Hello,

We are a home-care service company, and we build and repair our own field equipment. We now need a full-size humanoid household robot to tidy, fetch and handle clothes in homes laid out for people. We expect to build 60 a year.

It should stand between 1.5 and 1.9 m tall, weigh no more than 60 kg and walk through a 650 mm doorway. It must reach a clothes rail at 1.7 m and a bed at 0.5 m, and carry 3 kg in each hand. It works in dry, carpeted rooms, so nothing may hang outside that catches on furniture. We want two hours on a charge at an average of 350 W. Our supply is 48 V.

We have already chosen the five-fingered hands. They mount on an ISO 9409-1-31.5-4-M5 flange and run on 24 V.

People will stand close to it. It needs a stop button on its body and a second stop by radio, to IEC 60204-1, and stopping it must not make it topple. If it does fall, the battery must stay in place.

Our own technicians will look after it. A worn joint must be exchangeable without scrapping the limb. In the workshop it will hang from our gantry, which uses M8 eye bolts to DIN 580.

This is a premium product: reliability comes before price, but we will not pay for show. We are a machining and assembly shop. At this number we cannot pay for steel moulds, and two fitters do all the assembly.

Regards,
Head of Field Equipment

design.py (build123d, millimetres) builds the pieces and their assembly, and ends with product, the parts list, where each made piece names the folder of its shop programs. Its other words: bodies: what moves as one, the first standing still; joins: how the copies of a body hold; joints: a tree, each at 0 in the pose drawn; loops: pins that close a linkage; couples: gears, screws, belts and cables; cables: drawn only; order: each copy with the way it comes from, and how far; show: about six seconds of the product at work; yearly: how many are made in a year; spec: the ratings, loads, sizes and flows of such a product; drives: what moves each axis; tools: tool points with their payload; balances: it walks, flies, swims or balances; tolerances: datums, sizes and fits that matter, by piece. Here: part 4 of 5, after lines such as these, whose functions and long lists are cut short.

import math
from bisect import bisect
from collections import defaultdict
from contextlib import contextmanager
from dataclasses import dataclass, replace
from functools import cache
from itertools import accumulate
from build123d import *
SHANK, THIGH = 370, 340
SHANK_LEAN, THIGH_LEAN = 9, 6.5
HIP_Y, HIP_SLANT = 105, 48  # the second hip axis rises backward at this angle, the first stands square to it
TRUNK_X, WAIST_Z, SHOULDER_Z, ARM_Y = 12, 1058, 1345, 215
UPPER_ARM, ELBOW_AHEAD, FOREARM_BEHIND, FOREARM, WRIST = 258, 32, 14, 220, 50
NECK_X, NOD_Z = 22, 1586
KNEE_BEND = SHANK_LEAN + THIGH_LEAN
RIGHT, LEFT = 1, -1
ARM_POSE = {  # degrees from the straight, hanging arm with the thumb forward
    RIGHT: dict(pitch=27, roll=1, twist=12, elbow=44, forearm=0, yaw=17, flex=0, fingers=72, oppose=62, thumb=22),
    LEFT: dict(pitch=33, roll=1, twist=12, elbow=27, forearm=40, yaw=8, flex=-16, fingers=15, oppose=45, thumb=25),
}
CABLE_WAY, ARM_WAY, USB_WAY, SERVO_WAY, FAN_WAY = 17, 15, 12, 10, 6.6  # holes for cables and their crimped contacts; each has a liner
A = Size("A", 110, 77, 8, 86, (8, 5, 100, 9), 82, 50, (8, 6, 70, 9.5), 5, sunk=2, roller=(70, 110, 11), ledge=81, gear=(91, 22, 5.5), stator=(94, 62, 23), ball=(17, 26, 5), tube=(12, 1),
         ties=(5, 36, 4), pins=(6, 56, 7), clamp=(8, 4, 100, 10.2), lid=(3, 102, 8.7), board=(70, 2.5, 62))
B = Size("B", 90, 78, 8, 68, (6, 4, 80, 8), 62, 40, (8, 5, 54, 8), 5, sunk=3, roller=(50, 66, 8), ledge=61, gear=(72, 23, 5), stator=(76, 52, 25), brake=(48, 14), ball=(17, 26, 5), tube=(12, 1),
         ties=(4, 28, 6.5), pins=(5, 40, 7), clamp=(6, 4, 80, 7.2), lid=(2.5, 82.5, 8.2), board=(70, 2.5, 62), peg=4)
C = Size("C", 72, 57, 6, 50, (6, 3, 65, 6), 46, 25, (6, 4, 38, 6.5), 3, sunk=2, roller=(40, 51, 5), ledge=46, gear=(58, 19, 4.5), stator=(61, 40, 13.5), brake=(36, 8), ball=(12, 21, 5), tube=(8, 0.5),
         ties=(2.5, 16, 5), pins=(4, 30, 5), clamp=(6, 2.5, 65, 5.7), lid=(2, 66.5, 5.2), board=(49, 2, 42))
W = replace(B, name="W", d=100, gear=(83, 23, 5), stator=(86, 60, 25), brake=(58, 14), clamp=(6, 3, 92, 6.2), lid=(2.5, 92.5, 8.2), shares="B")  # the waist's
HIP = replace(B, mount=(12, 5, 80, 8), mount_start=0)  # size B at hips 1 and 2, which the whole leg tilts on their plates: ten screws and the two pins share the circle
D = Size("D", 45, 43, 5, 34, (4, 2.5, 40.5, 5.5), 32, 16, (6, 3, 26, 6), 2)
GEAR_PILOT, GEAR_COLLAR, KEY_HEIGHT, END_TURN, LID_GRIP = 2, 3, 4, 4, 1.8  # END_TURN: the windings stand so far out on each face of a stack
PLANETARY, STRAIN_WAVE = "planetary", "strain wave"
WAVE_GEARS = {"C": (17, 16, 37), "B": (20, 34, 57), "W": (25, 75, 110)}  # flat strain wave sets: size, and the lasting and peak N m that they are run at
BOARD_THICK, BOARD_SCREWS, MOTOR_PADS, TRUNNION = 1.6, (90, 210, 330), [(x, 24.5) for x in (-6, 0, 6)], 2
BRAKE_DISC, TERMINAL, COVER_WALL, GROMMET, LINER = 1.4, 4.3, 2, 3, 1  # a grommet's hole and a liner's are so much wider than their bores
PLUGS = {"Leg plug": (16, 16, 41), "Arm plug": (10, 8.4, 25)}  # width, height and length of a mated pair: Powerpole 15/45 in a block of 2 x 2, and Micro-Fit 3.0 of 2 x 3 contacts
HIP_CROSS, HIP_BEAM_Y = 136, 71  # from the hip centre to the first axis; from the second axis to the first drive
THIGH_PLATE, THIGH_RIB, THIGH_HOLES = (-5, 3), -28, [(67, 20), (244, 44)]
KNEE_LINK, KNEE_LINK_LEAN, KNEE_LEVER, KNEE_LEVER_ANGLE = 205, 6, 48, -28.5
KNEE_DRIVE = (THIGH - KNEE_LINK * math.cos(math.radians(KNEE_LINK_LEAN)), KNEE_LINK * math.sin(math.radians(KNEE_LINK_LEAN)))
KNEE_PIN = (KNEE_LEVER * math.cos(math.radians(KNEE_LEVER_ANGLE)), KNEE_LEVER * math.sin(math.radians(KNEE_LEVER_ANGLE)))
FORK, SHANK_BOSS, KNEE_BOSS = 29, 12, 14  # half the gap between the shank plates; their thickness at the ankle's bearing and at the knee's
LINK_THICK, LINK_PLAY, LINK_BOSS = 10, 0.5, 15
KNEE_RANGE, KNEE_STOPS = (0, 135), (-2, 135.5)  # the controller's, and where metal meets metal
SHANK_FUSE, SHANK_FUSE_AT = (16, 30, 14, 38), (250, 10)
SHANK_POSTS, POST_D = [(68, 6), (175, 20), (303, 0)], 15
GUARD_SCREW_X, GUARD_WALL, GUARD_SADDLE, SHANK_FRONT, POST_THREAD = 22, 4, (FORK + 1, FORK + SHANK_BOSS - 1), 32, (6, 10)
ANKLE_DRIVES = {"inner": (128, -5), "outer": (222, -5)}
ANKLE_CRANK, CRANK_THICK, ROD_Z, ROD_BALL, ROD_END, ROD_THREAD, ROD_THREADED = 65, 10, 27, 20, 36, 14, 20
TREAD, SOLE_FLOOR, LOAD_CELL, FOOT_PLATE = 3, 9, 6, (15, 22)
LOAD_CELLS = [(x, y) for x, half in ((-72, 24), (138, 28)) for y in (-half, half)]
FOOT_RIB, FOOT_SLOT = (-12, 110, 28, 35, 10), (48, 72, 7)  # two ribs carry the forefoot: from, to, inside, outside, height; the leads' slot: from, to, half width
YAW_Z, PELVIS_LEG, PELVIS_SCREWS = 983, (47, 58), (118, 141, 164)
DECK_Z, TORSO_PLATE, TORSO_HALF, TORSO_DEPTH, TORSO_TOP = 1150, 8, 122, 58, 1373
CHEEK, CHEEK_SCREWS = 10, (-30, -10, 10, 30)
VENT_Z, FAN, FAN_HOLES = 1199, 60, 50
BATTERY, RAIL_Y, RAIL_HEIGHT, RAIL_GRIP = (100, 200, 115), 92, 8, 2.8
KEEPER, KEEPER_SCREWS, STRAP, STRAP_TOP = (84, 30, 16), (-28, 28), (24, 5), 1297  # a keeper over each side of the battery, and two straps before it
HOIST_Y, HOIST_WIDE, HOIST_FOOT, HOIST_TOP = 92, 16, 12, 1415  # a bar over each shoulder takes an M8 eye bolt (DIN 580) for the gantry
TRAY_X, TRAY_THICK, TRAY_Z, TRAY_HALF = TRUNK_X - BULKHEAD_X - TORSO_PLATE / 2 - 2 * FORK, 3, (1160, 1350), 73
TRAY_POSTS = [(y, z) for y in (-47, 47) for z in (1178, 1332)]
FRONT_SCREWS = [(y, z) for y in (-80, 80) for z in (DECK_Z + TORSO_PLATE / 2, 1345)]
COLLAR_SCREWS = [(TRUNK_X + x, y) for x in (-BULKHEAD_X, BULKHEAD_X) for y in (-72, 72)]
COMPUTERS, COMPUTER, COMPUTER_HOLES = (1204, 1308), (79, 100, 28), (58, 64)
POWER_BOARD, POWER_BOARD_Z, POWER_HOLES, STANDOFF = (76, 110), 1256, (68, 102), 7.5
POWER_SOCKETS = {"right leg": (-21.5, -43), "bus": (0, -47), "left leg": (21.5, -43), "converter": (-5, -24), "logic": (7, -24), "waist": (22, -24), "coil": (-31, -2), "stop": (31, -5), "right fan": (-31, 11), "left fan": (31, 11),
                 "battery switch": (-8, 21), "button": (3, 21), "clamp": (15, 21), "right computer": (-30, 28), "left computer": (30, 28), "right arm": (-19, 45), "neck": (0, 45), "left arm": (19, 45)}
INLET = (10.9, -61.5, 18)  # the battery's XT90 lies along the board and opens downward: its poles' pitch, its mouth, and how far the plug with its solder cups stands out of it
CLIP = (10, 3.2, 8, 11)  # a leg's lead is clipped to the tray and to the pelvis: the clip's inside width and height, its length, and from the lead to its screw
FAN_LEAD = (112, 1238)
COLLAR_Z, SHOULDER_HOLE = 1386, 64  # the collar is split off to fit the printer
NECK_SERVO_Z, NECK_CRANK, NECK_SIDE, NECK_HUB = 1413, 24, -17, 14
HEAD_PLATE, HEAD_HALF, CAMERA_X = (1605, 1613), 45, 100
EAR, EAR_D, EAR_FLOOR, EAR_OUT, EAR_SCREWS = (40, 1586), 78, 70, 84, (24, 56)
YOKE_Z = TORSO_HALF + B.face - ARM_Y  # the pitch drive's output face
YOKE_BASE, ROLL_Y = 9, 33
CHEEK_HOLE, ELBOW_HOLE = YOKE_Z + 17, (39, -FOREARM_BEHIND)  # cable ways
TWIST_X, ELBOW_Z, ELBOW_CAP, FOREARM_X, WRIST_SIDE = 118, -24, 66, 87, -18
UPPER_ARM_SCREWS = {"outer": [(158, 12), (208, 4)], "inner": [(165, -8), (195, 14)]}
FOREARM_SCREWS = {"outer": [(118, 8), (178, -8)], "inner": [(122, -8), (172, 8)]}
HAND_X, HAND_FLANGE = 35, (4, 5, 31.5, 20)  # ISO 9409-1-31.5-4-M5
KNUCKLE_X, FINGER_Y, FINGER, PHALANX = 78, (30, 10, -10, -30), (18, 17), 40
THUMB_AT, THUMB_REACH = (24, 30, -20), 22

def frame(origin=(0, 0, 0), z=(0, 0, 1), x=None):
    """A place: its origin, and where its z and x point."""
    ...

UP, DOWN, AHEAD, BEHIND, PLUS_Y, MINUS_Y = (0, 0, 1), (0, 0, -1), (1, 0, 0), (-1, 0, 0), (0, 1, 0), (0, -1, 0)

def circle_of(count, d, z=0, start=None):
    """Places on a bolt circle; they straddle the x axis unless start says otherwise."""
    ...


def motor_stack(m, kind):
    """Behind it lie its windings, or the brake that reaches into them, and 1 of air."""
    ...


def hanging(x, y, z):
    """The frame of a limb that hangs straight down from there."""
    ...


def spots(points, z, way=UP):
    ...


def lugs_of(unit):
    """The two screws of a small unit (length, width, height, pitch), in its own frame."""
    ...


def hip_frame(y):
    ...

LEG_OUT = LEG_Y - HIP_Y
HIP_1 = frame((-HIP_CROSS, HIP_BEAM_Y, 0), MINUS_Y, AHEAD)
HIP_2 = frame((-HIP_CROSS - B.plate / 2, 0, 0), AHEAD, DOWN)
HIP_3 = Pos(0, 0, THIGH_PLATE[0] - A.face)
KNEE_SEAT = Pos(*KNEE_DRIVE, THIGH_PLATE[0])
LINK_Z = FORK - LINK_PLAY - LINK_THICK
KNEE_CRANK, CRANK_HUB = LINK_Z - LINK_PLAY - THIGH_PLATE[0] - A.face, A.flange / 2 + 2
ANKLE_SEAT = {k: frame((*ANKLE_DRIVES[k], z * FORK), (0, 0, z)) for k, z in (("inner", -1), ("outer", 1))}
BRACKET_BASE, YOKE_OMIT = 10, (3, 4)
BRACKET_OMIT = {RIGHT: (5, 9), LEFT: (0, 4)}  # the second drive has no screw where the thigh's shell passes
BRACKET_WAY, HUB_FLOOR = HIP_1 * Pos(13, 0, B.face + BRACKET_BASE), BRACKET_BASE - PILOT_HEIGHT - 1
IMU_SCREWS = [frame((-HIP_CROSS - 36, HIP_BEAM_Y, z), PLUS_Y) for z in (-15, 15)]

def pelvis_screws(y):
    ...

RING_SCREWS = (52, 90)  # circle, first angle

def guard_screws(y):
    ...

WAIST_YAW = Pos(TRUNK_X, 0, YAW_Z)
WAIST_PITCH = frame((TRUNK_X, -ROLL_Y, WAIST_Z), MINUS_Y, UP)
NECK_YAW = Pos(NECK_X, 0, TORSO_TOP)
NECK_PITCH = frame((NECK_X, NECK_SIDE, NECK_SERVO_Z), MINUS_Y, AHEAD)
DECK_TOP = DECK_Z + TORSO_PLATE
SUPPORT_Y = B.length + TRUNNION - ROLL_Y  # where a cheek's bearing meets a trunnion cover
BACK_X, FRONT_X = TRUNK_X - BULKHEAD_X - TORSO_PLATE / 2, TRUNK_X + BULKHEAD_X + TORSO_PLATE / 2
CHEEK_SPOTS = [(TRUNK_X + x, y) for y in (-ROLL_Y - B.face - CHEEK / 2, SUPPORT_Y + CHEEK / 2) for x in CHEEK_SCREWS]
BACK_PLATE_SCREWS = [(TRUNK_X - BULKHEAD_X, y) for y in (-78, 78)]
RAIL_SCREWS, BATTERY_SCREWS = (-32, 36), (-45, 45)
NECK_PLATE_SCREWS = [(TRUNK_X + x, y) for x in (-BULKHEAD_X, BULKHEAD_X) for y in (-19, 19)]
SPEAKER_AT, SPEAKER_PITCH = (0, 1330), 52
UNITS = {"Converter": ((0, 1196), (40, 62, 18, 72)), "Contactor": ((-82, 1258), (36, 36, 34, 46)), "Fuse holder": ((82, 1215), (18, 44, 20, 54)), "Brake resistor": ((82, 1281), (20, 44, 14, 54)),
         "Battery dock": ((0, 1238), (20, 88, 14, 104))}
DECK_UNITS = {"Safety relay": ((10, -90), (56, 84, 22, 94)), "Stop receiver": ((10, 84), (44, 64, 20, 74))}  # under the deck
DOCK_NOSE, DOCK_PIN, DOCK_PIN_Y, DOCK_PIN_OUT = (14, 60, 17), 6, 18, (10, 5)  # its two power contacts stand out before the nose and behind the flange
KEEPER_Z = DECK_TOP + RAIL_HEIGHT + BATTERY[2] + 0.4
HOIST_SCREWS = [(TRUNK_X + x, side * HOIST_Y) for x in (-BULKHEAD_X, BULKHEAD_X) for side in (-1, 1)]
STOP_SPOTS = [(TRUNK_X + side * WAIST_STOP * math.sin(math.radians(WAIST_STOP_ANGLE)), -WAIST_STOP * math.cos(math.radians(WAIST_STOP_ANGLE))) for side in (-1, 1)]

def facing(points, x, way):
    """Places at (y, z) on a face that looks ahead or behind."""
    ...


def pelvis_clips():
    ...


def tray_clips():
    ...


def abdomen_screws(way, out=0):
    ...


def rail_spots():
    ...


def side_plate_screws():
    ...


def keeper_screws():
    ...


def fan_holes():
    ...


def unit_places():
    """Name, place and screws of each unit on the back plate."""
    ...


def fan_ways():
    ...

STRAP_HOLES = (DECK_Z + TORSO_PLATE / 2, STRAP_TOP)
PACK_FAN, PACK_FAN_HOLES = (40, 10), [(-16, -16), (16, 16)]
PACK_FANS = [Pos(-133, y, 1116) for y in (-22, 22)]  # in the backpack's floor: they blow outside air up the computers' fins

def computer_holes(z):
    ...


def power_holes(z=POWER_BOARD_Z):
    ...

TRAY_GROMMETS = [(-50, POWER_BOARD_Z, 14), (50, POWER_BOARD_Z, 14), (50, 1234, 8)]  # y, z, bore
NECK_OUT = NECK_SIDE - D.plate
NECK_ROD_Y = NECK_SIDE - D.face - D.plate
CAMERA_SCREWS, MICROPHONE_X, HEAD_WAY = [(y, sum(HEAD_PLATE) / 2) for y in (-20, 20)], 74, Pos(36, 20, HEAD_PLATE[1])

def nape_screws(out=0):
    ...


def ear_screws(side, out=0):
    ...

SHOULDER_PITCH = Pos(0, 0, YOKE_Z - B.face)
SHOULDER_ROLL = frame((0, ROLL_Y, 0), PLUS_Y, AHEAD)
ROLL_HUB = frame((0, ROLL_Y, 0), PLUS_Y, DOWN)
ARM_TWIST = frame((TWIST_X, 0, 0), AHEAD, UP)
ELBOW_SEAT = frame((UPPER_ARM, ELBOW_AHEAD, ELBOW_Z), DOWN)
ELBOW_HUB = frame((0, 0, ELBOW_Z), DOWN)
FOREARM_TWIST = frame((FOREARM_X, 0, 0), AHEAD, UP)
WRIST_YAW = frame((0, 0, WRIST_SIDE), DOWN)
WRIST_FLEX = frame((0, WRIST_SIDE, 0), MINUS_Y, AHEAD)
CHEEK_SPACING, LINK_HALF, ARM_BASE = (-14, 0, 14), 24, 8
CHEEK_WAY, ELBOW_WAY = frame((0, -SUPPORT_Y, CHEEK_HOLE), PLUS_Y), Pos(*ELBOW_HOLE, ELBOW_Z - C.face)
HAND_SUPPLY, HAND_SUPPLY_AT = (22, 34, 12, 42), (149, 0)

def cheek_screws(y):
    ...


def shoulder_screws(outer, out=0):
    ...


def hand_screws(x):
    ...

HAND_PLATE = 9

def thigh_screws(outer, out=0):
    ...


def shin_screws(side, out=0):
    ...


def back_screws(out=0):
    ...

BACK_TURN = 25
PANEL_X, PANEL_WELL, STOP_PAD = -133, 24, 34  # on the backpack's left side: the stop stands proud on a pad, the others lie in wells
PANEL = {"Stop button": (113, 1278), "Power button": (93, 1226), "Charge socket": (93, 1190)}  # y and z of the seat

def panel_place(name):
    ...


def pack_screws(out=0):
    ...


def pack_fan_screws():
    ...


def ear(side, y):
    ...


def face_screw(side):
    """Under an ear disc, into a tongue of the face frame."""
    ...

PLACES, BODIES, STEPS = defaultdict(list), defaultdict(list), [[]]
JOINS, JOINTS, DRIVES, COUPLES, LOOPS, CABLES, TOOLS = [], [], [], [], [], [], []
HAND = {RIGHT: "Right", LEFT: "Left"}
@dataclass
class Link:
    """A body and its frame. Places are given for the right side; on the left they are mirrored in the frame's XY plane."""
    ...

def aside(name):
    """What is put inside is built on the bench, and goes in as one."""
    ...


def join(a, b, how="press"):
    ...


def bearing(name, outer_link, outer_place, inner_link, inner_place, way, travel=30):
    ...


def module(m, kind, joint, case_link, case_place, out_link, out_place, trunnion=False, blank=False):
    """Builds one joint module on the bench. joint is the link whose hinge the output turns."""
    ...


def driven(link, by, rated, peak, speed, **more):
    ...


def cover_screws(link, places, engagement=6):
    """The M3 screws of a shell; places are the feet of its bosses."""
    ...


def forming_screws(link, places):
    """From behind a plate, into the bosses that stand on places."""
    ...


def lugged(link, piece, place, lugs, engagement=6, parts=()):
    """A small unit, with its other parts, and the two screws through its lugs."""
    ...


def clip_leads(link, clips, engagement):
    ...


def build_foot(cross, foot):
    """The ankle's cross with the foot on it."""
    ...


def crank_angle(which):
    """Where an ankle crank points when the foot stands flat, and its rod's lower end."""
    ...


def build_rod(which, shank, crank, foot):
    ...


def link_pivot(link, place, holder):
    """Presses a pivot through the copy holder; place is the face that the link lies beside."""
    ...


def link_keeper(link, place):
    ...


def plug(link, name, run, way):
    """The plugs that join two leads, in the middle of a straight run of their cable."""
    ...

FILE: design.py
def build_leg(side):
    pelvis = Link("pelvis", hip_frame(-side * HIP_Y), side)
    # Each range is the joint's own; the controller keeps a limb from the other leg and from the trunk.
    first = pelvis.hinge("hip 1", (-HIP_CROSS, 0, 0), PLUS_Y, 0, (-40, 40)).shifted(Pos(HIP_CROSS, 0, 0))
    second = first.hinge("hip 2", (0, 0, 0), AHEAD, 0, (-40, 40))
    thigh = second.shifted(Rot(0, 0, HIP_SLANT - 90)).hinge("hip pitch", (0, 0, LEG_OUT), UP, THIGH_LEAN, (-90, 90))
    shank = thigh.hinge("knee", (THIGH, 0, 0), DOWN, KNEE_BEND, KNEE_RANGE)
    cross = shank.hinge("ankle pitch", (SHANK, 0, 0), UP, SHANK_LEAN, (-40, 40))
    foot = cross.hinge("ankle roll", (0, 0, 0), PLUS_Y, 0, (-20, 20))
    lever = KNEE_LEVER_ANGLE - KNEE_BEND
    crank = thigh.hinge("knee crank", (*KNEE_DRIVE, 0), DOWN, KNEE_BEND, KNEE_RANGE).shifted(Rot(0, 0, KNEE_LEVER_ANGLE))
    link = crank.hinge("knee link", (KNEE_LEVER, 0, LINK_Z), UP).shifted(Rot(0, 0, 180 - KNEE_LINK_LEAN - lever) * Pos(-KNEE_LINK, 0, 0))
    LOOPS.append({"between": [link.name, shank.name], "at": link.point(0, 0, LINK_THICK / 2), "axis": link.way(UP)})

    hip_1 = module(HIP, PLANETARY, first, pelvis, HIP_1, first, HIP_1)
    hip_1.mount()
    bracket = first.fit(first.put_flat("Hip bracket"), MINUS_Y, 15)
    first.liner(bracket, BRACKET_WAY, CABLE_WAY, HUB_FLOOR)
    hip_1.bolt(BRACKET_BASE)
    hip_2 = module(HIP, PLANETARY, second, first, HIP_2, second, HIP_2, blank=True)
    hip_2.mount(omit=BRACKET_OMIT[side])
    yoke = second.add("Hip yoke", way=AHEAD, travel=15)
    second.liner(yoke, HIP_2 * Pos(0, 0, B.face + BRACKET_BASE), CABLE_WAY, HUB_FLOOR)
    hip_2.bolt(BRACKET_BASE, omit=YOKE_OMIT)
    hip_3 = module(A, PLANETARY, thigh, second, Pos(0, 0, LEG_OUT) * HIP_3, thigh, HIP_3)
    hip_3.mount()
    plug(first, "Leg plug", "hip 2", AHEAD)
    plug(second, "Leg plug", "hip pitch", MINUS_Y)

    cranks, ankles, crank_face, shank_face = {}, {}, Pos(KNEE_LEVER, 0, LINK_Z - LINK_PLAY), frame((*KNEE_PIN, FORK), DOWN)
    with aside(f"{HAND[side].lower()} leg") as leg:
        bone = thigh.fit(thigh.put_handed("thigh frame"))
        for place in spots(THIGH_HOLES, THIGH_PLATE[1]):
            thigh.liner(bone, place, CABLE_WAY, A.plate)
        pin = thigh.fit(thigh.put("Knee pin", Pos(THIGH, 0, 0)), UP, 60)
        join(pin, bone)
        lugged(thigh, "Shank fuse", frame((*SHANK_FUSE_AT, THIGH_PLATE[0]), DOWN, PLUS_Y), lugs_of(SHANK_FUSE))
        knee = module(A, PLANETARY, crank, thigh, KNEE_SEAT, crank, Pos(0, 0, THIGH_PLATE[0]) * Rot(0, 0, 180))
        knee.mount()
        plug(thigh, "Leg plug", "knee", MINUS_Y)
        with aside(crank.name) as built:
            link_pivot(crank, crank_face, crank.add("Knee crank", Pos(0, 0, THIGH_PLATE[0])))
        crank.fit(built, UP, 15)
        knee.bolt(KNEE_CRANK, sunk=True)
        seats = []
        for which, z in (("inner", -1), ("outer", 1)):
            out, cranks[which] = (0, 0, z), shank.hinge(f"{which} ankle crank", (*ANKLE_DRIVES[which], 0), UP).shifted(Rot(0, 0, crank_angle(which)[0]))
            with aside(f"{shank.name} {which} plate") as built:
                plate = shank.fit(shank.put_handed(f"{which} shank plate"))
                for name, x, inner in (("Knee bearing", 0, thigh), ("Bearing 6001", SHANK, cross)):
                    place = frame((x, 0, z * FORK), out)
                    rings = bearing(name, shank, place, replace(shank, name=inner.name), place, (0, 0, -z))
                    join(rings[0], plate)
                    seats.append(rings[1])
                ankles[which] = module(C, PLANETARY, cranks[which], shank, ANKLE_SEAT[which], cranks[which], frame((0, 0, z * FORK), out))
                ankles[which].mount()
                cranks[which].add("Ankle crank", frame((0, 0, z * FORK), out), out, 15)
                ankles[which].bolt(CRANK_THICK, sunk=True)
                if z < 0:
                    shank.fit([shank.put("Post", p) for p in spots(SHANK_POSTS, 0)], UP, 20)
                    shank.screw(spots(SHANK_POSTS, -FORK - C.plate, DOWN), 6, C.plate, 10)
                    plug(shank, "Arm plug", "outer ankle", DOWN)
                    plug(shank, "Arm plug", "inner ankle", UP)
                else:
                    link_pivot(shank, shank_face, plate)
                    with aside(link.name) as bushed:
                        bar = link.fit(link.put_flat("Knee link", Pos(0, 0, 0) if side == RIGHT else Pos(0, 0, LINK_THICK)))
                        for bush in link.fit([link.put("Link bush", Pos(x, 0, 0)) for x in (0, KNEE_LINK)], UP, 20):
                            join(bush, bar)
                    shank.fit(bushed, DOWN, 20)
                    link_keeper(shank, shank_face)
            shank.fit(built, out, 70)
            if z < 0:
                with aside(f"{HAND[side].lower()} foot") as built:
                    journal, sole = build_foot(cross, foot)
                shank.fit(built, UP, 90)
        for ring_, shaft in zip(seats, (pin, journal) * 2):
            join(ring_, shaft)
        shank.screw(spots(SHANK_POSTS, FORK + C.plate), 6, C.plate, 10)
        link_keeper(crank, crank_face)
        for which in ("outer", "inner"):
            build_rod(which, shank, cranks[which], foot)
        shank.fit(shank.put_flat("Knee guard"), PLUS_Y, 70)
        cover_screws(shank, guard_screws(SHANK_FRONT))
        for which, z in (("inner", -1), ("outer", 1)):
            place = frame((0, 0, z * (FORK + KNEE_BOSS)), (0, 0, z), PLUS_Y)
            rim = shank.add("Knee ring", place, (0, 0, z), 15)
            shank.screw([place * p for p in circle_of(3, RING_SCREWS[0], 2.5, 0)], 3, 2.5, 5)
            join(shank.add("Knee cap", place, (0, 0, z), 15), rim, "glue")  # on peel-off tape
            shank.fit(shank.put_handed(f"{which} shin shell"), (0, 0, z), 70)
            cover_screws(shank, shin_screws(z))
        with aside(f"{thigh.name} inner shell") as built:
            join(thigh.fit(thigh.put_handed("inner thigh shell")), thigh.fit(thigh.put_handed("inner thigh top"), BEHIND), "glue")
        thigh.fit(built, DOWN, 100)
        cover_screws(thigh, thigh_screws(False))
    thigh.fit(leg, path=[(0, 0, 6), (160, 0, 0)])
    hip_3.bolt(A.plate)
    with aside(f"{thigh.name} outer shell") as built:
        panel = thigh.fit(thigh.put_handed("outer thigh shell"))
        for rib in thigh.fit([thigh.put_handed(f"{which} thigh rib") for which in ("upper", "middle", "lower")], DOWN, 70):
            join(rib, panel, "glue")
    thigh.fit(built, UP, 70)
    cover_screws(thigh, thigh_screws(True))

    # With gears of 85%, the peaks ask 4.4 N m of the hips' motors, 5.9 of the thighs' and 1.17 of the ankles': 52 to 55 kPa over stacks of 20, 18 and 8.5, and 17 to 19 at the rated torques.
    for joint, drive in ((first, hip_1), (second, hip_2)):
        driven(joint, drive.motor, 50, 150, 300)
    driven(thigh, hip_3.motor, 70, 200, 480)
    # The knee's motor turns the crank of a 1:1 parallelogram. The link may carry 7 kN, so the peak holds from 14 to 121 degrees and falls to 130 N m at the ends
    driven(shank, knee.motor, 70, 200, 480)
    # Both ankle motors work both axes through their rods: together for pitch, against each other for roll. Each is listed with one axis
    driven(cross, ankles["inner"].motor, 42, 120, 300, **{"with": foot.name})
    driven(foot, ankles["outer"].motor, 17, 50, 300, **{"with": cross.name})
    return dict(hip_1=hip_1, hip_2=hip_2, hip_3=hip_3, knee=knee, **ankles, first=first, second=second, thigh=thigh, shank=shank, sole=sole)


def build_hand(hand, pose):
    """A bought unit: six drives, each finger's tip coupled to its first segment."""
    palm = hand.put_handed("palm")
    parts = [palm, hand.put_handed("hand back")]

    def digit(name, root, at, angle, span, first, tip, holder, torque):
        near = root.hinge(name, at, PLUS_Y, angle, (0, span))
        far = near.hinge(f"{name} tip", (PHALANX, 0, 0), PLUS_Y, angle, (0, span))
        parts.extend([near.put(first), far.put(tip)])
        COUPLES.append({"follows": far.name, "drive": near.name, "ratio": 1, "between": parts[:-3:-1], "unit": True})
        driven(near, [holder, parts[-2]], torque / 2, torque, 260)

    for name, y in zip(("index", "middle", "ring", "little"), FINGER_Y):
        digit(f"{name} finger", hand, (KNUCKLE_X, y, 0), pose["fingers"], 85, "Finger", "Fingertip", palm, 0.8)
    base = hand.hinge("thumb swing", THUMB_AT, BEHIND, pose["oppose"], (0, 75))
    parts.append(root := base.put_flat("Thumb base"))
    driven(base, [palm, root], 0.5, 1, 130)
    digit("thumb", base.shifted(Pos(0, THUMB_REACH, 0) * Rot(0, 0, 55) * Rot(-90, 0, 0)), (0, 0, 0), pose["thumb"], 40, "Thumb", "Thumb tip", root, 1.1)
    hand.fit(parts, AHEAD, 20)
    TOOLS.append({"on": palm, "at": hand.point(55, 0, -30), "payload_kg": 3})


def build_arm(side, torso, pitch_drive, yoke):
    pose, across_ = ARM_POSE[side], Rot(0, 0, 90 - 90 * side)  # yoke and cheek serve on the left turned half round
    shoulder = yoke.hinge("shoulder roll", (0, 0, 0), MINUS_Y, pose["roll"], (-10, 130))  # inward of -5 only with the arm raised ahead; a hanging arm meets the chest
    upper = shoulder.hinge("arm twist", (0, 0, 0), BEHIND, pose["twist"], (-90, 90))
    elbow = upper.hinge("elbow", (UPPER_ARM, ELBOW_AHEAD, 0), UP, pose["elbow"], (0, 130))
    forearm = elbow.hinge("forearm twist", (0, -FOREARM_BEHIND, 0), BEHIND, pose["forearm"], (-90, 90))
    wrist = forearm.hinge("wrist yaw", (FOREARM, 0, 0), UP, pose["yaw"], (-45, 45))
    hand = wrist.hinge("wrist pitch", (WRIST, 0, 0), PLUS_Y, pose["flex"], (-45, 45))

    yoke.add("Shoulder yoke", across_, UP, 20)
    pitch_drive.bolt(YOKE_BASE)
    plug(yoke, "Arm plug", "shoulder roll", UP)
    with aside(f"{HAND[side].lower()} arm") as arm:
        shoulder.fit(shoulder.put_flat("Shoulder link"))
        twist = module(C, STRAIN_WAVE, upper, shoulder, ARM_TWIST, upper, ARM_TWIST)
        twist.mount((0, 90 * side, 0))
        roll = module(B, STRAIN_WAVE, shoulder, shoulder, SHOULDER_ROLL, yoke, ROLL_HUB, trunnion=True)
        roll.mount()
        plug(shoulder, "Arm plug", "arm twist", UP)
        upper.fit(upper.put_handed("upper arm frame"), AHEAD, 15)
        twist.bolt(ARM_BASE)
        bend = module(C, STRAIN_WAVE, elbow, upper, ELBOW_SEAT, elbow, ELBOW_HUB)
        bend.mount()
        plug(upper, "Arm plug", "elbow", UP)
        with aside(f"{elbow.name} link") as built:
            bracket = elbow.fit(elbow.put_handed("elbow link"))
            elbow.liner(bracket, ELBOW_WAY, SERVO_WAY, ARM_BASE)
            turn = module(D, STRAIN_WAVE, forearm, elbow, Pos(0, -FOREARM_BEHIND, 0) * FOREARM_TWIST, forearm, FOREARM_TWIST)
            turn.mount()
        elbow.fit(built, DOWN, 70)
        bend.bolt(ARM_BASE, sunk=True)
        forearm.fit(forearm.put_handed("forearm frame"), AHEAD, 15)
        turn.bolt(D.plate)
        lugged(forearm, "Hand converter", frame((*HAND_SUPPLY_AT, WRIST_SIDE), UP, PLUS_Y), lugs_of(HAND_SUPPLY), D.plate)
        yaw = module(D, STRAIN_WAVE, wrist, forearm, Pos(FOREARM, 0, 0) * WRIST_YAW, wrist, WRIST_YAW)
        yaw.mount()
        with aside(f"{wrist.name} link") as built:
            wrist.fit(wrist.put_handed("wrist link"))
            flex = module(D, STRAIN_WAVE, hand, wrist, Pos(WRIST, 0, 0) * WRIST_FLEX, hand, WRIST_FLEX)
            flex.mount()
        wrist.fit(built, DOWN, 60)
        yaw.bolt(D.plate)
        with aside(f"{HAND[side].lower()} hand") as built:
            hand.fit(hand.put_flat("Hand adapter"))
            build_hand(hand.shifted(Pos(HAND_X, 0, 0)), pose)
            hand.screw(hand_screws(HAND_X - HAND_PLATE + 5.2), 5, HAND_PLATE - 5.2, 8.5)
        hand.fit(built, MINUS_Y, 60)
        flex.bolt(D.plate)
        shoulder.fit(shoulder.put_handed("inner shoulder shell"), DOWN, 60)
        cover_screws(shoulder, shoulder_screws(False))
        for link, limb, screws, z, thick in ((upper, "upper arm", UPPER_ARM_SCREWS, ELBOW_Z, C.plate), (forearm, "forearm", FOREARM_SCREWS, WRIST_SIDE, D.plate)):
            link.fit(link.put_handed(f"outer {limb} shell"), UP, 80)
            forming_screws(link, spots(screws["outer"], z))
            link.fit(link.put_handed(f"inner {limb} shell"), DOWN, 60)
            cover_screws(link, spots(screws["inner"], z - thick, DOWN), thick)
        # The elbow's caps sit on peel-off tape, so that the screws under them can be reached
        join(upper.add("Outer elbow cap", Pos(UPPER_ARM, ELBOW_AHEAD, ELBOW_Z + C.length), UP, 20), bend.cover, "glue")
        join(elbow.add("Inner elbow cap", frame((0, 0, ELBOW_Z - C.face - ARM_BASE), DOWN, tuple(-Vector(*ELBOW_HOLE))), DOWN, 15), bracket, "glue")
    yoke.fit(arm, path=[(0, -6, 0), (0, 0, 90)])
    roll.bolt(CHEEK, sunk=True)
    support(yoke, "Shoulder cheek", roll, frame((0, -SUPPORT_Y, 0), MINUS_Y), across_, CHEEK_WAY)
    yoke.screw(cheek_screws(-SUPPORT_Y - CHEEK), 4, CHEEK, 8)
    shoulder.fit(shoulder.put_handed("outer shoulder shell"), UP, 100)
    cover_screws(shoulder, shoulder_screws(True))

    for joint, drive in ((yoke, pitch_drive), (shoulder, roll), (upper, twist), (elbow, bend)):
        driven(joint, drive.motor, *WAVE_GEARS[drive.m.name][1:], 180, brake=True)
    for joint, drive in ((forearm, turn), (wrist, yaw), (hand, flex)):
        driven(joint, drive.motor, 5.5, 10, 200)
    return dict(pitch=pitch_drive, roll=roll, twist=twist, bend=bend, turn=turn, yaw=yaw, flex=flex, yoke=yoke, shoulder=shoulder, upper=upper, elbow=elbow, forearm=forearm, wrist=wrist, hand=hand)


def support(link, name, drive, place, cheek_place, way=None):
    """The cheek that slides over the bearing on a module's trunnion; place is its inner face."""
    with aside(f"{link.name} cheek") as built:
        cheek = link.add(name, cheek_place)
        if way is not None:
            link.liner(cheek, way, ARM_WAY, CHEEK)
    link.fit(built, tuple(Plane(place).z_dir), 20)
    join(drive.support_ring, cheek, "glue")  # a slip fit with retaining compound, so that no press force passes the balls or the cover's wall


def build_pelvis(pelvis, waist):
    beam = Link("pelvis", hip_frame(0))
    beam.add("Hip beam")
    lugged(beam, "Inertial unit", frame((IMU_SCREWS[0].position.X, HIP_BEAM_Y, 0), PLUS_Y), [(0, p.position.Z) for p in IMU_SCREWS])
    with aside("pelvis") as built:
        bone = pelvis.add("Pelvis")
        yaw = module(W, STRAIN_WAVE, waist, pelvis, WAIST_YAW, waist, WAIST_YAW)
        yaw.mount()
        for stop in pelvis.fit([pelvis.put("Stop pin", p) for p in spots(STOP_SPOTS, YAW_Z + 1)], UP, 20):
            join(stop, bone)
    beam.fit(built, PLUS_Y, 60)
    beam.screw(pelvis_screws(HIP_BEAM_Y - B.plate), 6, B.plate, 12)
    driven(waist, yaw.motor, *WAVE_GEARS["W"][1:], 180, brake=True)
    return yaw

def build_torso(waist, torso, yaw, yokes):
    waist.add("Waist bracket", way=UP)
    yaw.bolt(B.plate)
    pitch = module(W, STRAIN_WAVE, torso, waist, WAIST_PITCH, torso, WAIST_PITCH, trunnion=True)
    pitch.mount()
    torso.add("Waist drive cheek", WAIST_PITCH * Pos(0, 0, B.face), MINUS_Y, 15)
    pitch.bolt(CHEEK, sunk=True)
    place = frame((TRUNK_X, SUPPORT_Y, WAIST_Z), PLUS_Y, UP)
    support(torso, "Waist support cheek", pitch, place, place)
    plug(waist, "Arm plug", "waist", PLUS_Y)
    driven(torso, pitch.motor, *WAVE_GEARS["W"][1:], 120, brake=True)  # with both arms loaded and level it carries 60 N m upright, and 103 for short times bent fully forward; its brake holds 160

    with aside("tray") as tray:
        sheet = torso.add("Tray")
        for y, z, bore in TRAY_GROMMETS:
            join(torso.grommet(frame((TRAY_X - TRAY_THICK, y, z), AHEAD), bore, TRAY_THICK), sheet)
        for z in COMPUTERS:
            torso.add("Computer", frame((TRAY_X - TRAY_THICK, 0, z), BEHIND), BEHIND)
            torso.screw(facing(computer_holes(z), TRAY_X, AHEAD), 3, TRAY_THICK, 5)
        torso.fit([torso.put("Board spacer", p) for p in facing(power_holes(), TRAY_X, AHEAD)], AHEAD, 15)
        torso.add("Power board", frame((TRAY_X + STANDOFF, 0, POWER_BOARD_Z), AHEAD), AHEAD, 15)
        torso.screw(facing(power_holes(), TRAY_X + STANDOFF + BOARD_THICK, AHEAD), 3, STANDOFF + BOARD_THICK, TRAY_THICK)
        clip_leads(torso, tray_clips(), TRAY_THICK)
        torso.fit([torso.put("Post", p) for p in facing(TRAY_POSTS, TRAY_X + FORK, AHEAD)], AHEAD, 20)
        torso.screw(facing(TRAY_POSTS, TRAY_X - TRAY_THICK, BEHIND), 6, TRAY_THICK, 10)
    with aside("deck") as deck:
        torso.add("Deck")
        for side in (-1, 1):
            rail = Pos(TRUNK_X + sum(RAIL_SCREWS) / 2, side * RAIL_Y, DECK_TOP) * Rot(0, 0, 90 - 90 * side) * Pos(-sum(RAIL_SCREWS) / 2, 0, 0)
            torso.add("Battery rail", rail, UP, 15)
        torso.screw(spots(rail_spots(), DECK_TOP + RAIL_GRIP), 3, RAIL_GRIP, 7.5)
        plate = torso.add("Back plate", way=UP, travel=15)
        for place in fan_ways():
            torso.liner(plate, place, FAN_WAY, TORSO_PLATE)
        torso.screw(spots(BACK_PLATE_SCREWS, DECK_Z, DOWN), 4, TORSO_PLATE, 8)
        for name, place, lugs in unit_places():
            lugged(torso, name, place, lugs, parts=[torso.put("Dock contact", place * Pos(0, side * DOCK_PIN_Y, 0)) for side in (-1, 1) if name == "Battery dock"])
        for name, (at, unit) in DECK_UNITS.items():
            lugged(torso, name, frame((*at, DECK_Z), DOWN, PLUS_Y), lugs_of(unit))
    torso.fit(deck, UP, 20)
    torso.screw(spots(CHEEK_SPOTS, DECK_TOP), 5, TORSO_PLATE, 9)
    torso.fit(tray, BEHIND, 30)
    torso.screw(facing(TRAY_POSTS, BACK_X + TORSO_PLATE - 6.2, AHEAD), 6, TORSO_PLATE - 6.2, 10)

    shoulders = {}
    for side, yoke in yokes.items():
        wall = Link(torso.name, frame((TRUNK_X, -side * TORSO_HALF, SHOULDER_Z), (0, -side, 0), UP))
        with aside(f"{yoke.name} plate") as built:
            wall.add("Side plate")
            torso.add("Battery keeper", Pos(TRUNK_X, -side * TORSO_HALF, KEEPER_Z) * Rot(0, 0, 90 - 90 * side), (0, side, 0), 15)
            wall.screw(spots(keeper_screws(), TORSO_PLATE - 4.2), 4, TORSO_PLATE - 4.2, 8.5)
            shoulders[side] = module(B, STRAIN_WAVE, yoke, wall, Location(), yoke, Rot(0, 0, 90 - 90 * side) * SHOULDER_PITCH)
            shoulders[side].mount()
            fan = frame((VENT_Z - SHOULDER_Z, 0, 0), DOWN)
            wall.add("Fan", fan, DOWN, 20)
            wall.screw([fan * p for p in spots(fan_holes(), 15)], 4, 15, 6)
        wall.fit(built, UP, 90)
        if side == RIGHT:
            with aside("front plate") as built:
                torso.add("Front plate")
                lugged(torso, "Speaker", frame((FRONT_X, *SPEAKER_AT), AHEAD, UP), [(0, -SPEAKER_PITCH / 2), (0, SPEAKER_PITCH / 2)])
            torso.fit(built, AHEAD, 30)
        wall.screw(spots(side_plate_screws(), TORSO_PLATE - 4.2), 4, TORSO_PLATE - 4.2, 8.5)
    torso.add("Battery", way=AHEAD, travel=120)
    torso.fit([torso.put("Battery strap", Pos(FRONT_X, y, 0)) for y in BATTERY_SCREWS], AHEAD, 15)
    torso.screw(facing([(y, z) for y in BATTERY_SCREWS for z in STRAP_HOLES], FRONT_X + STRAP[1], AHEAD), 4, STRAP[1], 8)
    torso.fit([torso.put("Hoist bar", Pos(TRUNK_X, side * HOIST_Y, COLLAR_Z)) for side in (-1, 1)], UP, 20)
    torso.screw(spots(HOIST_SCREWS, COLLAR_Z + HOIST_FOOT), 5, HOIST_FOOT, 13)
    return pitch, shoulders


def build_neck(torso):
    neck = torso.hinge("neck yaw", (NECK_X, 0, 0), UP, 0, (-60, 60)).shifted(Pos(-NECK_X, 0, 0))
    head = neck.hinge("neck pitch", (NECK_X, 0, NOD_Z), PLUS_Y, 0, (-30, 30)).shifted(Pos(-NECK_X, 0, -NOD_Z))
    crank = replace(neck.hinge("neck crank", (NECK_X, 0, NECK_SERVO_Z), PLUS_Y, 0, (-30, 30)), base=Location())
    rod = replace(crank.hinge("neck rod", (NECK_X + NECK_CRANK, NECK_ROD_Y - 2, NECK_SERVO_Z), PLUS_Y), base=Location())
    LOOPS.append({"between": [rod.name, head.name], "at": (NECK_X + NECK_CRANK, NECK_ROD_Y - 2, NOD_Z), "axis": PLUS_Y})
    eye = lambda z: frame((NECK_X + NECK_CRANK, NECK_ROD_Y, z), MINUS_Y, UP)
    with aside("neck") as built:
        torso.add("Neck plate")
        yaw = module(D, STRAIN_WAVE, neck, torso, NECK_YAW, neck, NECK_YAW)
        yaw.mount()
    torso.fit(built, UP, 60)
    torso.screw(spots(NECK_PLATE_SCREWS, TORSO_TOP + D.plate), 4, D.plate, 7)
    post = neck.add("Neck frame", way=UP, travel=15)
    yaw.bolt(D.plate)
    pitch = module(D, STRAIN_WAVE, crank, neck, NECK_PITCH, crank, NECK_PITCH)
    pitch.mount()
    crank.add("Neck crank", NECK_PITCH, MINUS_Y, 15)
    pitch.bolt(D.plate)
    rod.add("Neck rod", eye(NECK_SERVO_Z) * Pos(0, 0, 0.25), MINUS_Y, 15)
    crank.add("Shoulder screw", eye(NECK_SERVO_Z), MINUS_Y, 15)
    join(neck.add("Neck bush", frame((NECK_X, NECK_OUT, NOD_Z), PLUS_Y), PLUS_Y, 20), post)
    torso.add("Rear collar", way=BEHIND, travel=130)
    torso.add("Front collar", way=AHEAD, travel=130)
    cover_screws(torso, spots(COLLAR_SCREWS, COLLAR_Z))
    neck.add("Nape", path=[(-2, 0, 0), (0, 0, 24), (-80, 0, 0)])
    cover_screws(neck, nape_screws())
    with aside("head frame") as built:
        skull = head.add("Head frame")
        head.liner(skull, HEAD_WAY, USB_WAY, HEAD_PLATE[1] - HEAD_PLATE[0])
        lugged(head, "Microphones", Pos(MICROPHONE_X, 0, HEAD_PLATE[1]), [(0, -20), (0, 20)])
    head.fit(built, UP, 40)
    join(head.add("Dowel 8x28", frame((NECK_X, NECK_ROD_Y, NOD_Z), PLUS_Y), PLUS_Y, 35), skull)
    head.add("Shoulder screw", eye(NOD_Z), MINUS_Y, 15)
    crown = head.add("Helmet", way=UP, travel=150)
    head.add("Camera", frame((CAMERA_X, 0, CAMERA_SCREWS[0][1]), AHEAD), AHEAD, 50)
    head.screw(facing(CAMERA_SCREWS, CAMERA_X + 6, AHEAD), 3, 6, 6)
    with aside("face") as built:
        join(head.add("Face frame"), head.add("Visor", way=AHEAD), "glue")
    head.fit(built, AHEAD, 80)
    for side in (RIGHT, LEFT):
        out = (0, -side, 0)
        cover_screws(head, ear_screws(-side))
        forming_screws(head, [face_screw(-side)])
        join(head.add("Ear disc", ear(-side, EAR_FLOOR), out, 20), crown, "snap")  # it comes off again, for the screws of helmet and face
        join(head.add(f"{HAND[side]} ear panel", way=out), crown, "glue")
    driven(neck, yaw.motor, 5.5, 10, 120)
    driven(head, pitch.motor, 5.5, 10, 120)  # the servo turns the crank of a 1:1 parallelogram
    return dict(yaw=yaw, pitch=pitch, neck=neck, head=head)


def close_trunk(pelvis, torso):
    clip_leads(pelvis, pelvis_clips(), 6)
    for side in (RIGHT, LEFT):
        plug(pelvis, "Leg plug", f"{HAND[side].lower()} leg", (0, -side, 0))
    for name, way, path in (("Rear abdomen cover", BEHIND, [(-6, 0, 0), (-30, 0, 40), (-100, 0, 0)]), ("Front abdomen cover", AHEAD, [(130, 0, 0)])):
        pelvis.add(name, path=path)
        cover_screws(pelvis, abdomen_screws(way))
    with aside("back") as built:
        hem = torso.add("Back hem")
        for side in (RIGHT, LEFT):
            join(torso.add(f"{HAND[side]} back shell", Rot(0, 0, side * BACK_TURN), (0, -side, 0)), hem, "glue")
    torso.fit(built, BEHIND, 200)
    cover_screws(torso, back_screws(), 4)
    with aside("chest") as built:
        join(torso.add("Right chest shell"), torso.add("Left chest shell", way=PLUS_Y), "glue")
    torso.fit(built, AHEAD, 90)
    cover_screws(torso, facing(FRONT_SCREWS, FRONT_X, AHEAD))
    with aside("backpack") as built:
        join(torso.add("Upper backpack"), torso.add("Lower backpack", way=DOWN), "glue")
        torso.fit([torso.put("Pack fan", p) for p in PACK_FANS], path=[(0, 0, 5), (90, 0, 0)])
        forming_screws(torso, pack_fan_screws())
        for name in PANEL:
            torso.add(name, panel_place(name), PLUS_Y)
            torso.add("Panel nut", panel_place(name) * Pos(0, 0, -7), path=[(0, -30, 0), (110, 0, 0)])
    torso.fit(built, BEHIND, 90)
    cover_screws(torso, pack_screws(), 4)


def build_robot():
    pelvis = Link("pelvis", Location())
    waist = replace(pelvis.hinge("waist yaw", (TRUNK_X, 0, YAW_Z), UP, 0, (-60, 60)), base=Location())
    torso = replace(waist.hinge("waist pitch", (TRUNK_X, 0, WAIST_Z), PLUS_Y, 0, (-10, 30)), base=Location())
    yokes = {s: Link(torso.name, hanging(TRUNK_X, -s * ARM_Y, SHOULDER_Z), s).hinge("shoulder pitch", (0, 0, 0), UP, ARM_POSE[s]["pitch"], (-60, 170)) for s in (RIGHT, LEFT)}
    yaw = build_pelvis(pelvis, waist)
    legs = [build_leg(side) for side in (RIGHT, LEFT)]
    pitch, shoulders = build_torso(waist, torso, yaw, yokes)
    neck = build_neck(torso)
    arms = [build_arm(side, torso, shoulders[side], yokes[side]) for side in (RIGHT, LEFT)]
    close_trunk(pelvis, torso)
    lay_cables(pelvis, waist, torso, yaw, pitch, legs, arms, neck)


# ---------------------------------------------------------------- cables
# A module gets its two bus leads on the bench, before its cover goes on: their free ends pass shaft or grommet and are then crimped and housed. On the robot only the keyed plugs
# at their outer ends are mated, outside the modules. The camera's and microphones' leads pass the neck's servo with small wire-to-board plugs.
PLUG_RUNS = {  # the straight run that each pair of plugs lies in, in its link's frame
    "right leg": ((-47, -84, 1022), (44, -84, 1022)), "left leg": ((-47, 84, 1022), (44, 84, 1022)), "waist": ((TRUNK_X, 63, WAIST_Z), (TRUNK_X, 63, YAW_Z + B.face + B.plate + 3.5)),
    "hip 2": ((-104, 52, -58), (-104, -16, -58)), "hip pitch": ((-84, 0, -2), (-66, 0, -76)), "knee": ((*THIGH_HOLES[0], -20), (*THIGH_HOLES[0], THIGH_PLATE[0] - A.length - 3)),
    "inner ankle": ((42, 20, 10), (80, 38, 10)), "outer ankle": ((168, 2, -42), (204, 2, -42)),
    "shoulder roll": ((0, 0, CHEEK_HOLE), (0, -SUPPORT_Y - CHEEK - 2, CHEEK_HOLE)), "arm twist": ((53, -SUPPORT_Y - CHEEK - 2, 0), (53, -12, 0)), "elbow": ((TWIST_X + C.face + 18, 0, 0), (176, 0, 20)),
}
LEG_BUS, THIN_BUS, HEAVY, LEAD, BEND = CLIP[1], 2, 5, 1, 3.15  # thickness of the flat buses, the battery's cables and the leads; bend radius in thicknesses
PHASE_LEAD = {"A": 2, "B": 1.8, "C": 1.4}  # thin-walled PTFE wire of 1.5, 1 and 0.5 mm2
BOARD_X = TRAY_X + STANDOFF + BOARD_THICK
SOCKET_TOP, HARNESS_X = BOARD_X + 9, BOARD_X + 24.4  # a lead runs straight for the 17.5 of a mated Micro-Fit, and then bends


def cable(d, *corners, finish="black rubber"):
    """A cable from corner to corner, each (link, x, y, z), with the corners rounded. A pair of plugs on its way parts it into two leads."""
    points, through = [Vector(link.point(*xyz)) for link, *xyz in corners], []
    ways = [(b - a).normalized() for a, b in zip(points, points[1:])]
    for k, way in enumerate(ways, 1):
        middle, body = (points[k - 1] + points[k]) / 2, Link(corners[k][0].name, Location())
        for half in (PLUGS[name][2] / 2 for name in PLUGS for place in PLACES[name] if (place.position - middle).length < 0.1):
            cable(d, *corners[:k], (body, *(middle - way * half)), finish=finish)
            return cable(d, (body, *(middle + way * half)), *corners[k:], finish=finish)
    marks = [(corners[0][0], points[0], ways[0])]
    for (link, *_), p, a, b in zip(corners[1:], points[1:], ways, ways[1:]):
        half = math.radians(a.get_angle(b)) / 2
        cut, apex = BEND * d * math.tan(half), BEND * d * (1 / math.cos(half) - 1)
        marks += [(link, p - a * cut, a), (link, p + (b - a).normalized() * apex, (a + b).normalized()), (link, p + b * cut, b)] if half > 0.05 else [(link, p, (a + b).normalized())]
    for link, p, way in marks + [(corners[-1][0], points[-1], ways[-1])]:
        if through and (p - Vector(through[-1][1])).length < 0.6:
            through.pop()
        through.append([link.name, [round(v, 2) for v in p], [round(v, 4) for v in way]])
    CABLES.append({"d": d, "finish": finish, "through": through})


def cores(count, *corners):
    """Leads side by side, red and black in turn, from one terminal block to another."""
    points = [Vector(xyz) for _, *xyz in corners]
    for k in range(count):
        shift = [Vector(1, 1, 1) * LEAD * 0.8 * (k - (count - 1) / 2)] * len(points)
        for end, inward in ((0, 1), (-1, -2)):
            way = (points[inward] - points[end]).normalized()
            shift[end] = shift[end] - way * shift[end].dot(way)
        cable(LEAD, *((link, *(p + step)) for (link, *_), p, step in zip(corners, points, shift)), finish=("red rubber", "black rubber")[k % 2])


def on(link, *points):
    return [(link, *p) for p in points]


def to_back(drive, d, gap, way=1, y=0):
    """From a module's socket out through its cover, to gap behind it; a low cable leaves away from its socket."""
    m, r = drive.m, BEND * d
    drop = m.z_socket + m.length + gap
    slant = drop / math.tan(math.acos(1 - drop / (2 * r))) / 2 if drop < 2 * r else 0
    return on(drive.case, (way * m.socket, y, m.z_socket), (way * slant, y, m.z_socket), (-way * slant, y, -m.length - gap))


def to_front(drive, beyond, way=-1, y=0):
    """From a module's socket through its hollow shaft, to beyond its output face."""
    m = drive.m
    return on(drive.case, (way * m.socket, y, m.z_socket), (0, y, m.z_socket)) + on(drive.out, (0, y, m.face + beyond))


def motor_leads(drive, kind):
    """Three phases and the brake's pair pass shield and board in one hole, and bend over to their terminals."""
    m, d = drive.m, PHASE_LEAD[drive.m.core]
    r, face, spread = m.board[2] / 2, m.z_board - BOARD_THICK, d / math.sqrt(3)
    top = face + 1 - BEND * d if m is C else face - TERMINAL - d / 2
    rear, winding = m.z_stator - motor_stack(m, kind), m.stator[1] / 2 + 1.6
    for k, colour in ((-1, "red"), (0, "black"), (1, "blue")):
        x, y = k * d / 2, -r - (spread if k == 0 else -spread / 2)
        end = (k * 4, -15.2) if m is C else (MOTOR_PADS[k + 1][0], -MOTOR_PADS[k + 1][1])
        inside = -math.sqrt(winding**2 - (3 * x) ** 2)
        root = [(3 * x, inside, rear - 0.5)] * (y > inside)  # where the hole lies inside the windings, the lead leaves them on a slant
        cable(d, *on(drive.case, *root, (x, y, rear - END_TURN + 0.2), (x, y, top), (*end, top)), finish=f"{colour} rubber")
    for side, colour in ((-1, "red"), (1, "black")) * (kind == STRAIN_WAVE):
        x, y, top = side * 0.85 * d, -r - 0.5 * d, face - 1.7 - 0.35 * side
        cable(0.6, *on(drive.case, (2 * x, -math.sqrt(m.brake[0] ** 2 / 4 - 4 * x * x), m.z_shield + 1.9), (x, y, m.z_shield + 1.9), (x, y, top), (-6, 1.4 - r, top)), finish=f"{colour} rubber")


def from_board(torso, name, x=HARNESS_X):
    y, z = POWER_SOCKETS[name]
    return on(torso, (SOCKET_TOP, y, POWER_BOARD_Z + z), (x, y, POWER_BOARD_Z + z))


def leg_cables(pelvis, waist, torso, leg):
    s, (hip_1, hip_2, hip_3, knee, inner, outer) = -leg["thigh"].side, (leg[k] for k in ("hip_1", "hip_2", "hip_3", "knee", "inner", "outer"))
    first, second, thigh, shank, sole = (leg[k] for k in ("first", "second", "thigh", "shank", "sole"))
    (y, z), (x, out, low), lying = POWER_SOCKETS[name := f"{HAND[-s].lower()} leg"], pelvis_clips()[s > 0].position + Vector(0, 0, LEG_BUS / 2), TRAY_X + LEG_BUS / 2
    # Across the waist the lead lies in a loop: 268 between its two clips, of which the waist takes 225 when it is fully turned and bent.
    cable(LEG_BUS, *on(torso, (BOARD_X + 4, y, POWER_BOARD_Z + z - 4), (BOARD_X + 4, y, 1196), (lying, y, 1178), (lying, y, 1132)), (waist, -44, s * 86, 1086),
          *on(pelvis, (-84, s * 22, 1032), (x, s * 30, low), (x, out, low), (x, s * 84, low), *PLUG_RUNS[name], (56, s * 74, 992)), *to_back(hip_1, LEG_BUS, 13.5)[::-1])
    cable(LEG_BUS, *to_front(hip_1, -12)[:2], *on(hip_1.out, (1.5, 0, 5), (8.5, 0, 13), (11, 0, 23)), *on(first, (-104, 48, -2), *PLUG_RUNS["hip 2"], (-104, 0, 2)), *to_front(hip_2, 0, 1, 2)[1::-1])
    cable(LEG_BUS, *to_front(hip_2, 0, -1, -2)[:2], *on(second, *PLUG_RUNS["hip pitch"]), (hip_3.case, 0, 0, -A.length - 15), *to_back(hip_3, LEG_BUS, 15)[1::-1])
    cable(LEG_BUS, *to_front(hip_3, 18), *on(thigh, (*THIGH_HOLES[0], 13), *PLUG_RUNS["knee"]), *to_back(knee, LEG_BUS, 3, 1, -2)[::-1])
    (x, y), half, z = SHANK_FUSE_AT, SHANK_FUSE[1] / 2, THIGH_PLATE[0] - 10
    cable(LEG_BUS, *to_back(knee, LEG_BUS, 3, -1, 2), *on(thigh, (198, 23.4, THIGH_PLATE[0] - A.length - 3), (220, y, z), (x - half, y, z)))
    # Under the knee guard the lead lies in a loop: 140 between its two ties, of which the fully bent knee takes 115.
    cable(THIN_BUS, *on(thigh, (x + half, y, z), (284, y + 4, z), (284, 44, z), (*THIGH_HOLES[1], z), (*THIGH_HOLES[1], 10), (300, 16, 10), (314, 62, 10)),
          *on(shank, (8, 72, 10), *PLUG_RUNS["inner ankle"], (86, 40, 38)), *to_back(inner, THIN_BUS, 10)[::-1])
    cable(THIN_BUS, *to_front(inner, 12), *on(shank, (156, 2, -49), *PLUG_RUNS["outer ankle"]), *to_back(outer, THIN_BUS, 14, 1, 1.5)[::-1])
    cable(THIN_BUS, *to_back(outer, THIN_BUS, 10, -1, -1.5), *on(shank, (275, 32, -38), (290, 32, 0), (332, 24, 0)), *on(sole, (46, 0, 88), (74, 0, 72), (50, 0, 52), (50, 0, 26), (93, 0, 26)))
    for x, y in LOAD_CELLS:
        z, near, inward = SOLE_FLOOR + LOAD_CELL / 2, math.copysign(3, y), -math.copysign(1, x)
        slot = sum(FOOT_SLOT[:2]) / 2 - 5 * inward
        cable(LEAD, *on(sole, (x + 9 * inward, y, z), (slot - 14 * inward, y, z), (slot, near, z), (slot, near, 25), (93, near, 25)))


def arm_cables(torso, arm):
    s, (pitch, roll, twist, bend, turn, yaw, flex) = -arm["yoke"].side, (arm[k] for k in ("pitch", "roll", "twist", "bend", "turn", "yaw", "flex"))
    yoke, shoulder, upper, elbow, forearm, wrist, hand = (arm[k] for k in ("yoke", "shoulder", "upper", "elbow", "forearm", "wrist", "hand"))
    behind = -SUPPORT_Y - CHEEK - 2
    cable(THIN_BUS, *from_board(torso, f"{HAND[-s].lower()} arm", -26), (torso, TRUNK_X, s * 35, 1304), *to_back(pitch, THIN_BUS, 9)[::-1])
    cable(THIN_BUS, *to_front(pitch, CHEEK_HOLE - YOKE_Z), *on(yoke, PLUG_RUNS["shoulder roll"][1], (0, behind, -1.5)), *to_back(roll, THIN_BUS, 14, -1, 1.5 * s)[1::-1])
    cable(THIN_BUS, *to_back(roll, THIN_BUS, 14, 1, -1.5 * s), *on(shoulder, *PLUG_RUNS["arm twist"]), *to_back(twist, THIN_BUS, 8)[::-1])
    cable(THIN_BUS, *to_front(twist, 18), *on(upper, PLUG_RUNS["elbow"][1], (196, ELBOW_AHEAD, 37)), *to_back(bend, THIN_BUS, 4)[::-1])
    cable(THIN_BUS, *to_front(bend, ARM_BASE + 2), (elbow, *ELBOW_HOLE, ELBOW_Z - C.face - ARM_BASE - 2), *to_back(turn, THIN_BUS, FOREARM_X - D.length - ELBOW_HOLE[0])[::-1])
    x, half, z = HAND_SUPPLY_AT[0], HAND_SUPPLY[1] / 2, WRIST_SIDE + 9
    cable(THIN_BUS, *to_front(turn, 12), *on(forearm, (x - half - 10, 0, z), (x - half, 0, z)))
    cable(THIN_BUS, *on(forearm, (x + half, 0, z), (184, 0, z), (188, 0, 28)), *to_back(yaw, THIN_BUS, 3)[::-1])
    cable(THIN_BUS, *to_front(yaw, D.plate + 2), *on(wrist, (26, 0, -32), (26, 28, -32), (26, 28, 0)), *to_back(flex, THIN_BUS, 3)[::-1])
    cable(THIN_BUS, *to_front(flex, D.plate + 2), *on(hand, (HAND_X, -32, 0), (HAND_X + 10, -30.5, 0)))


def head_cables(torso, neck):
    yaw, pitch, post, head = (neck[k] for k in ("yaw", "pitch", "neck", "head"))
    low, gap = TORSO_TOP - D.length, TORSO_TOP + D.face + D.plate + 2.5
    cable(THIN_BUS, *from_board(torso, "neck", -26), (torso, -10, 0, low - 3), *to_back(yaw, THIN_BUS, 3)[::-1])
    cable(THIN_BUS, *to_front(yaw, D.plate + 2.5), *on(post, (NECK_X - 14, 24, gap), (-8, 29, 1398), (-4, 29, NECK_SERVO_Z)), *to_back(pitch, THIN_BUS, 3)[::-1])
    back, edge, top = TRAY_X - TRAY_THICK - 9, COMPUTER[0] / 2, HEAD_PLATE[1]
    for k, end in ((1, [(50, 26, top + 12), (84, 30, top + 5), (CAMERA_X, 30, top + 5)]), (-1, [(48, 8, top + 12), (54, 6, top + 3), (MICROPHONE_X - 10, 6, top + 3)])):
        y, x = 2.2, NECK_X + 1.2 * k + 0.8
        cable(THIN_BUS, *on(torso, (back, edge, 1277 + 2 * k), (back - 2, 50, 1277 + 2 * k), (back - 2, 50, POWER_BOARD_Z + 2 * k), (-54, 50, POWER_BOARD_Z + 2 * k), (-54, 40, 1290 + 2 * k), (0, 14, 1290 + 2 * k), (x, y, 1308)),
              *on(post, (x, y, gap), (x + 18, 33, gap), (x + 14, 33, 1416), (14 + 2 * k, 30, 1440), (-8 + 2 * k, 14, 1462), (-18 + 2 * k, 14, 1545), (4 + 2 * k, 20, 1570)), *on(head, (36 + 2 * k, 20, 1590), (36 + 2 * k, 20, top + 12), *end))
    cores(2, *on(torso, (back, edge, 1270), (back, 46, 1270), (back, 46, POWER_BOARD_Z), (-48, 46, POWER_BOARD_Z), (-48, 30, 1285), (FRONT_X + 10, 0, 1285), (FRONT_X + 10, 0, SPEAKER_AT[1] - 22)))


def supply_cables(pelvis, waist, torso, yaw, pitch):
    dock, z, edge, back = BACK_X - UNITS["Battery dock"][1][2], UNITS["Battery dock"][0][1], COMPUTER[0] / 2, TRAY_X - TRAY_THICK - 9
    tail, mouth = dock - DOCK_PIN_OUT[1] + 2, POWER_BOARD_Z + INLET[1]
    bight = mouth - INLET[2] - BEND * HEAVY  # both cables hang in a bight under their plug, which lets it be drawn
    minus, plus = (((BOARD_X + 5.4, side * INLET[0] / 2, bight), (BOARD_X + 5.4, side * INLET[0] / 2, mouth)) for side in (1, -1))
    cable(HEAVY, *on(torso, (tail, -DOCK_PIN_Y, z - DOCK_PIN / 2), (-64, -DOCK_PIN_Y, 1218), (-70, -23, 1198), (-70, -23, bight), *minus))
    for run in (((tail, DOCK_PIN_Y + DOCK_PIN / 2, z), (tail, 73, 1232)), ((-53, 73, 1199), (-64, 44, 1193), (-64, -64, 1193)), ((-64, -82, 1214), (-64, -82, 1240)), ((-70, -64, 1250), (-70, -37, 1250), (-70, -37, bight), *plus)):
        cable(HEAVY, *on(torso, *run), finish="red rubber")
    for name, run in (("logic", [(HARNESS_X, 12, 1220), (HARNESS_X, 60, 1208), (-58, 73, 1206)]), ("converter", [(HARNESS_X, -5, 1210), (-60, -5, 1210)]), ("clamp", [(-52, 58, 1272), (-52, 72, 1272)])):
        cable(THIN_BUS, *from_board(torso, name), *on(torso, *run))
    for height in (1268, 1206):
        cores(2, *from_board(torso, "coil"), *on(torso, (HARNESS_X, -54, height), (HARNESS_X, -64, height)))
    (stop_y, stop), (power_y, power), (charge_y, charge) = PANEL.values()
    (relay, receiver), under = (at[0] - unit[1] / 2 for at, unit in DECK_UNITS.values()), DECK_Z - 12
    for k in (-1.2, 1.2):  # each of the stop's channels is a sheathed pair of its own
        x, y, low = PANEL_X + k, 50 + k, under + k
        cable(THIN_BUS, *on(torso, (x, stop_y - 30, stop), (x, y, stop), (x, y, 1252), (-80, y, 1252), (-80, y + 16, 1222), (-80, y + 30, low), (receiver, y + 30, low)), finish="yellow rubber")
        cable(THIN_BUS, *on(torso, (receiver, 72, low), (-52, 72, low), (-52, -68, low), (relay, -68, low)), finish="yellow rubber")
    cable(THIN_BUS, *from_board(torso, "stop"), *on(torso, (-76, 34, under), (-76, -80, under), (relay, -80, under)), finish="yellow rubber")
    for height, out in ((1258, -112), (1196, -108)):
        cable(LEAD, *on(torso, (-60, -100, height), (-60, out, height), (-60, out, under), (relay, out, under)), finish="yellow rubber")
    cores(2, *on(torso, (PANEL_X, power_y - 20, power), (PANEL_X, 52, power), (-118, 52, 1235), (-85, 52, 1235), (HARNESS_X, 38, 1250)), *from_board(torso, "button")[::-1])
    cores(2, *from_board(torso, "battery switch"), *on(torso, (HARNESS_X, -28, 1243), (dock, -28, 1243)))
    cable(THIN_BUS, *on(torso, (PANEL_X, charge_y - 20, charge), (PANEL_X, 60, charge), (-142, 60, 1232), (-125, 49, 1233), (-85, 49, 1233), (-70, 34, 1242), (dock, 34, 1242)))
    for fan in PACK_FANS:
        x, y, z = fan.position + Vector(16, 0, PACK_FAN[1])
        cores(2, *on(torso, (x, y - 14, z), (x, y - 14, COMPUTERS[0] - COMPUTER[1] / 2)))
    for s, computer in zip((-1, 1), (COMPUTERS[0] + 28, COMPUTERS[1] - 23)):
        name, (y, z) = HAND[-s].lower(), FAN_LEAD
        cores(2, *from_board(torso, f"{name} fan", -78), *on(torso, (-80, s * y, z), (TRUNK_X - 22, s * y, z), (TRUNK_X - 22, s * y, VENT_Z + FAN / 2)))
        cable(THIN_BUS, *from_board(torso, f"{name} computer"), *on(torso, (HARNESS_X, s * 50, POWER_BOARD_Z + 3), (back - 6, s * 50, POWER_BOARD_Z + 3), (back - 6, s * 54, computer), (back - 6, s * edge, computer)))
    cable(THIN_BUS, *on(torso, (back - 6, -edge, 1244), (back - 12, -54, 1244), (back - 12, -54, 1272), (back - 6, -edge, 1272)), finish="blue rubber")
    drive_side = -ROLL_Y - B.face - CHEEK - 4
    cable(THIN_BUS, *from_board(torso, "waist"), *on(torso, (HARNESS_X, 22, 1208), (-74, 22, 1196), (-74, 22, 1178), (-58, 0, 1136), (-40, drive_side - 6, 1120)), *to_front(pitch, CHEEK + 4, 1)[::-1])
    cable(THIN_BUS, *to_back(pitch, THIN_BUS, 15, -1)[:2], *on(waist, *PLUG_RUNS["waist"]), *to_front(yaw, B.plate + 3.5, 1)[::-1])
    imu = Link(pelvis.name, hip_frame(0))
    cable(THIN_BUS, *to_back(yaw, THIN_BUS, 9, -1), *on(imu, (-128, 46, 0), (-192, 56, 0), (-192, HIP_BEAM_Y + 6, 0), (IMU_SCREWS[0].position.X - 11, HIP_BEAM_Y + 6, 0)))


def lay_cables(pelvis, waist, torso, yaw, pitch, legs, arms, neck):
    supply_cables(pelvis, waist, torso, yaw, pitch)
    head_cables(torso, neck)
    for leg, arm in zip(legs, arms):
        leg_cables(pelvis, waist, torso, leg)
        arm_cables(torso, arm)

# ---------------------------------------------------------------- what each piece is
BLUE, BLACK, ANODISED, STEEL = "#7fa9cf paint", "#232326 paint", "#2b2b2e anodised", "steel"
ALU, STRONG_ALU = "aluminium 6061-T6", "aluminium 7075-T6"
PIECES = {}


def made(material, finish, *names, **more):
    for name in names:
        PIECES[name] = {"folder": name.lower().replace(" ", "_"), "material": material, "finish": finish, **more}


def bought(name, what, grams=None, material="steel", finish=STEEL, **more):
    PIECES[name] = {"bought": what} | ({"grams": grams, "material": material, "finish": finish, **more} if grams else {})


def both(*names):
    return [f"{hand} {name}" for name in names for hand in HAND.values()]


MODULE_GRAMS = {  # slim crossed roller, reducer, brake; the brake's N m, which its gear makes 1.5 times the greatest load or more
    "A": ((), (310, 250, 35), (), 0),
    "B": ((50, 32), (195, 140, 30), (85, 12), 0.6),
    "C": ((14, 9), (105, 70, 12), (24, 6), 0.25),
    "W": ((50, 32), (270, 140, 45), (150, 20), 1.6),
}
LEG_ROLLER_GRAMS = {"A": (425, 150), "B": (290, 95)}
MOTORS = {"A": (450, 145, 1000), "B": (165, 60, 500), "B long": (290, 105, 700), "C": (65, 20, 150), "C long": (105, 34, 250), "W": (215, 80, 550)}  # grams of stator and rotor, watts
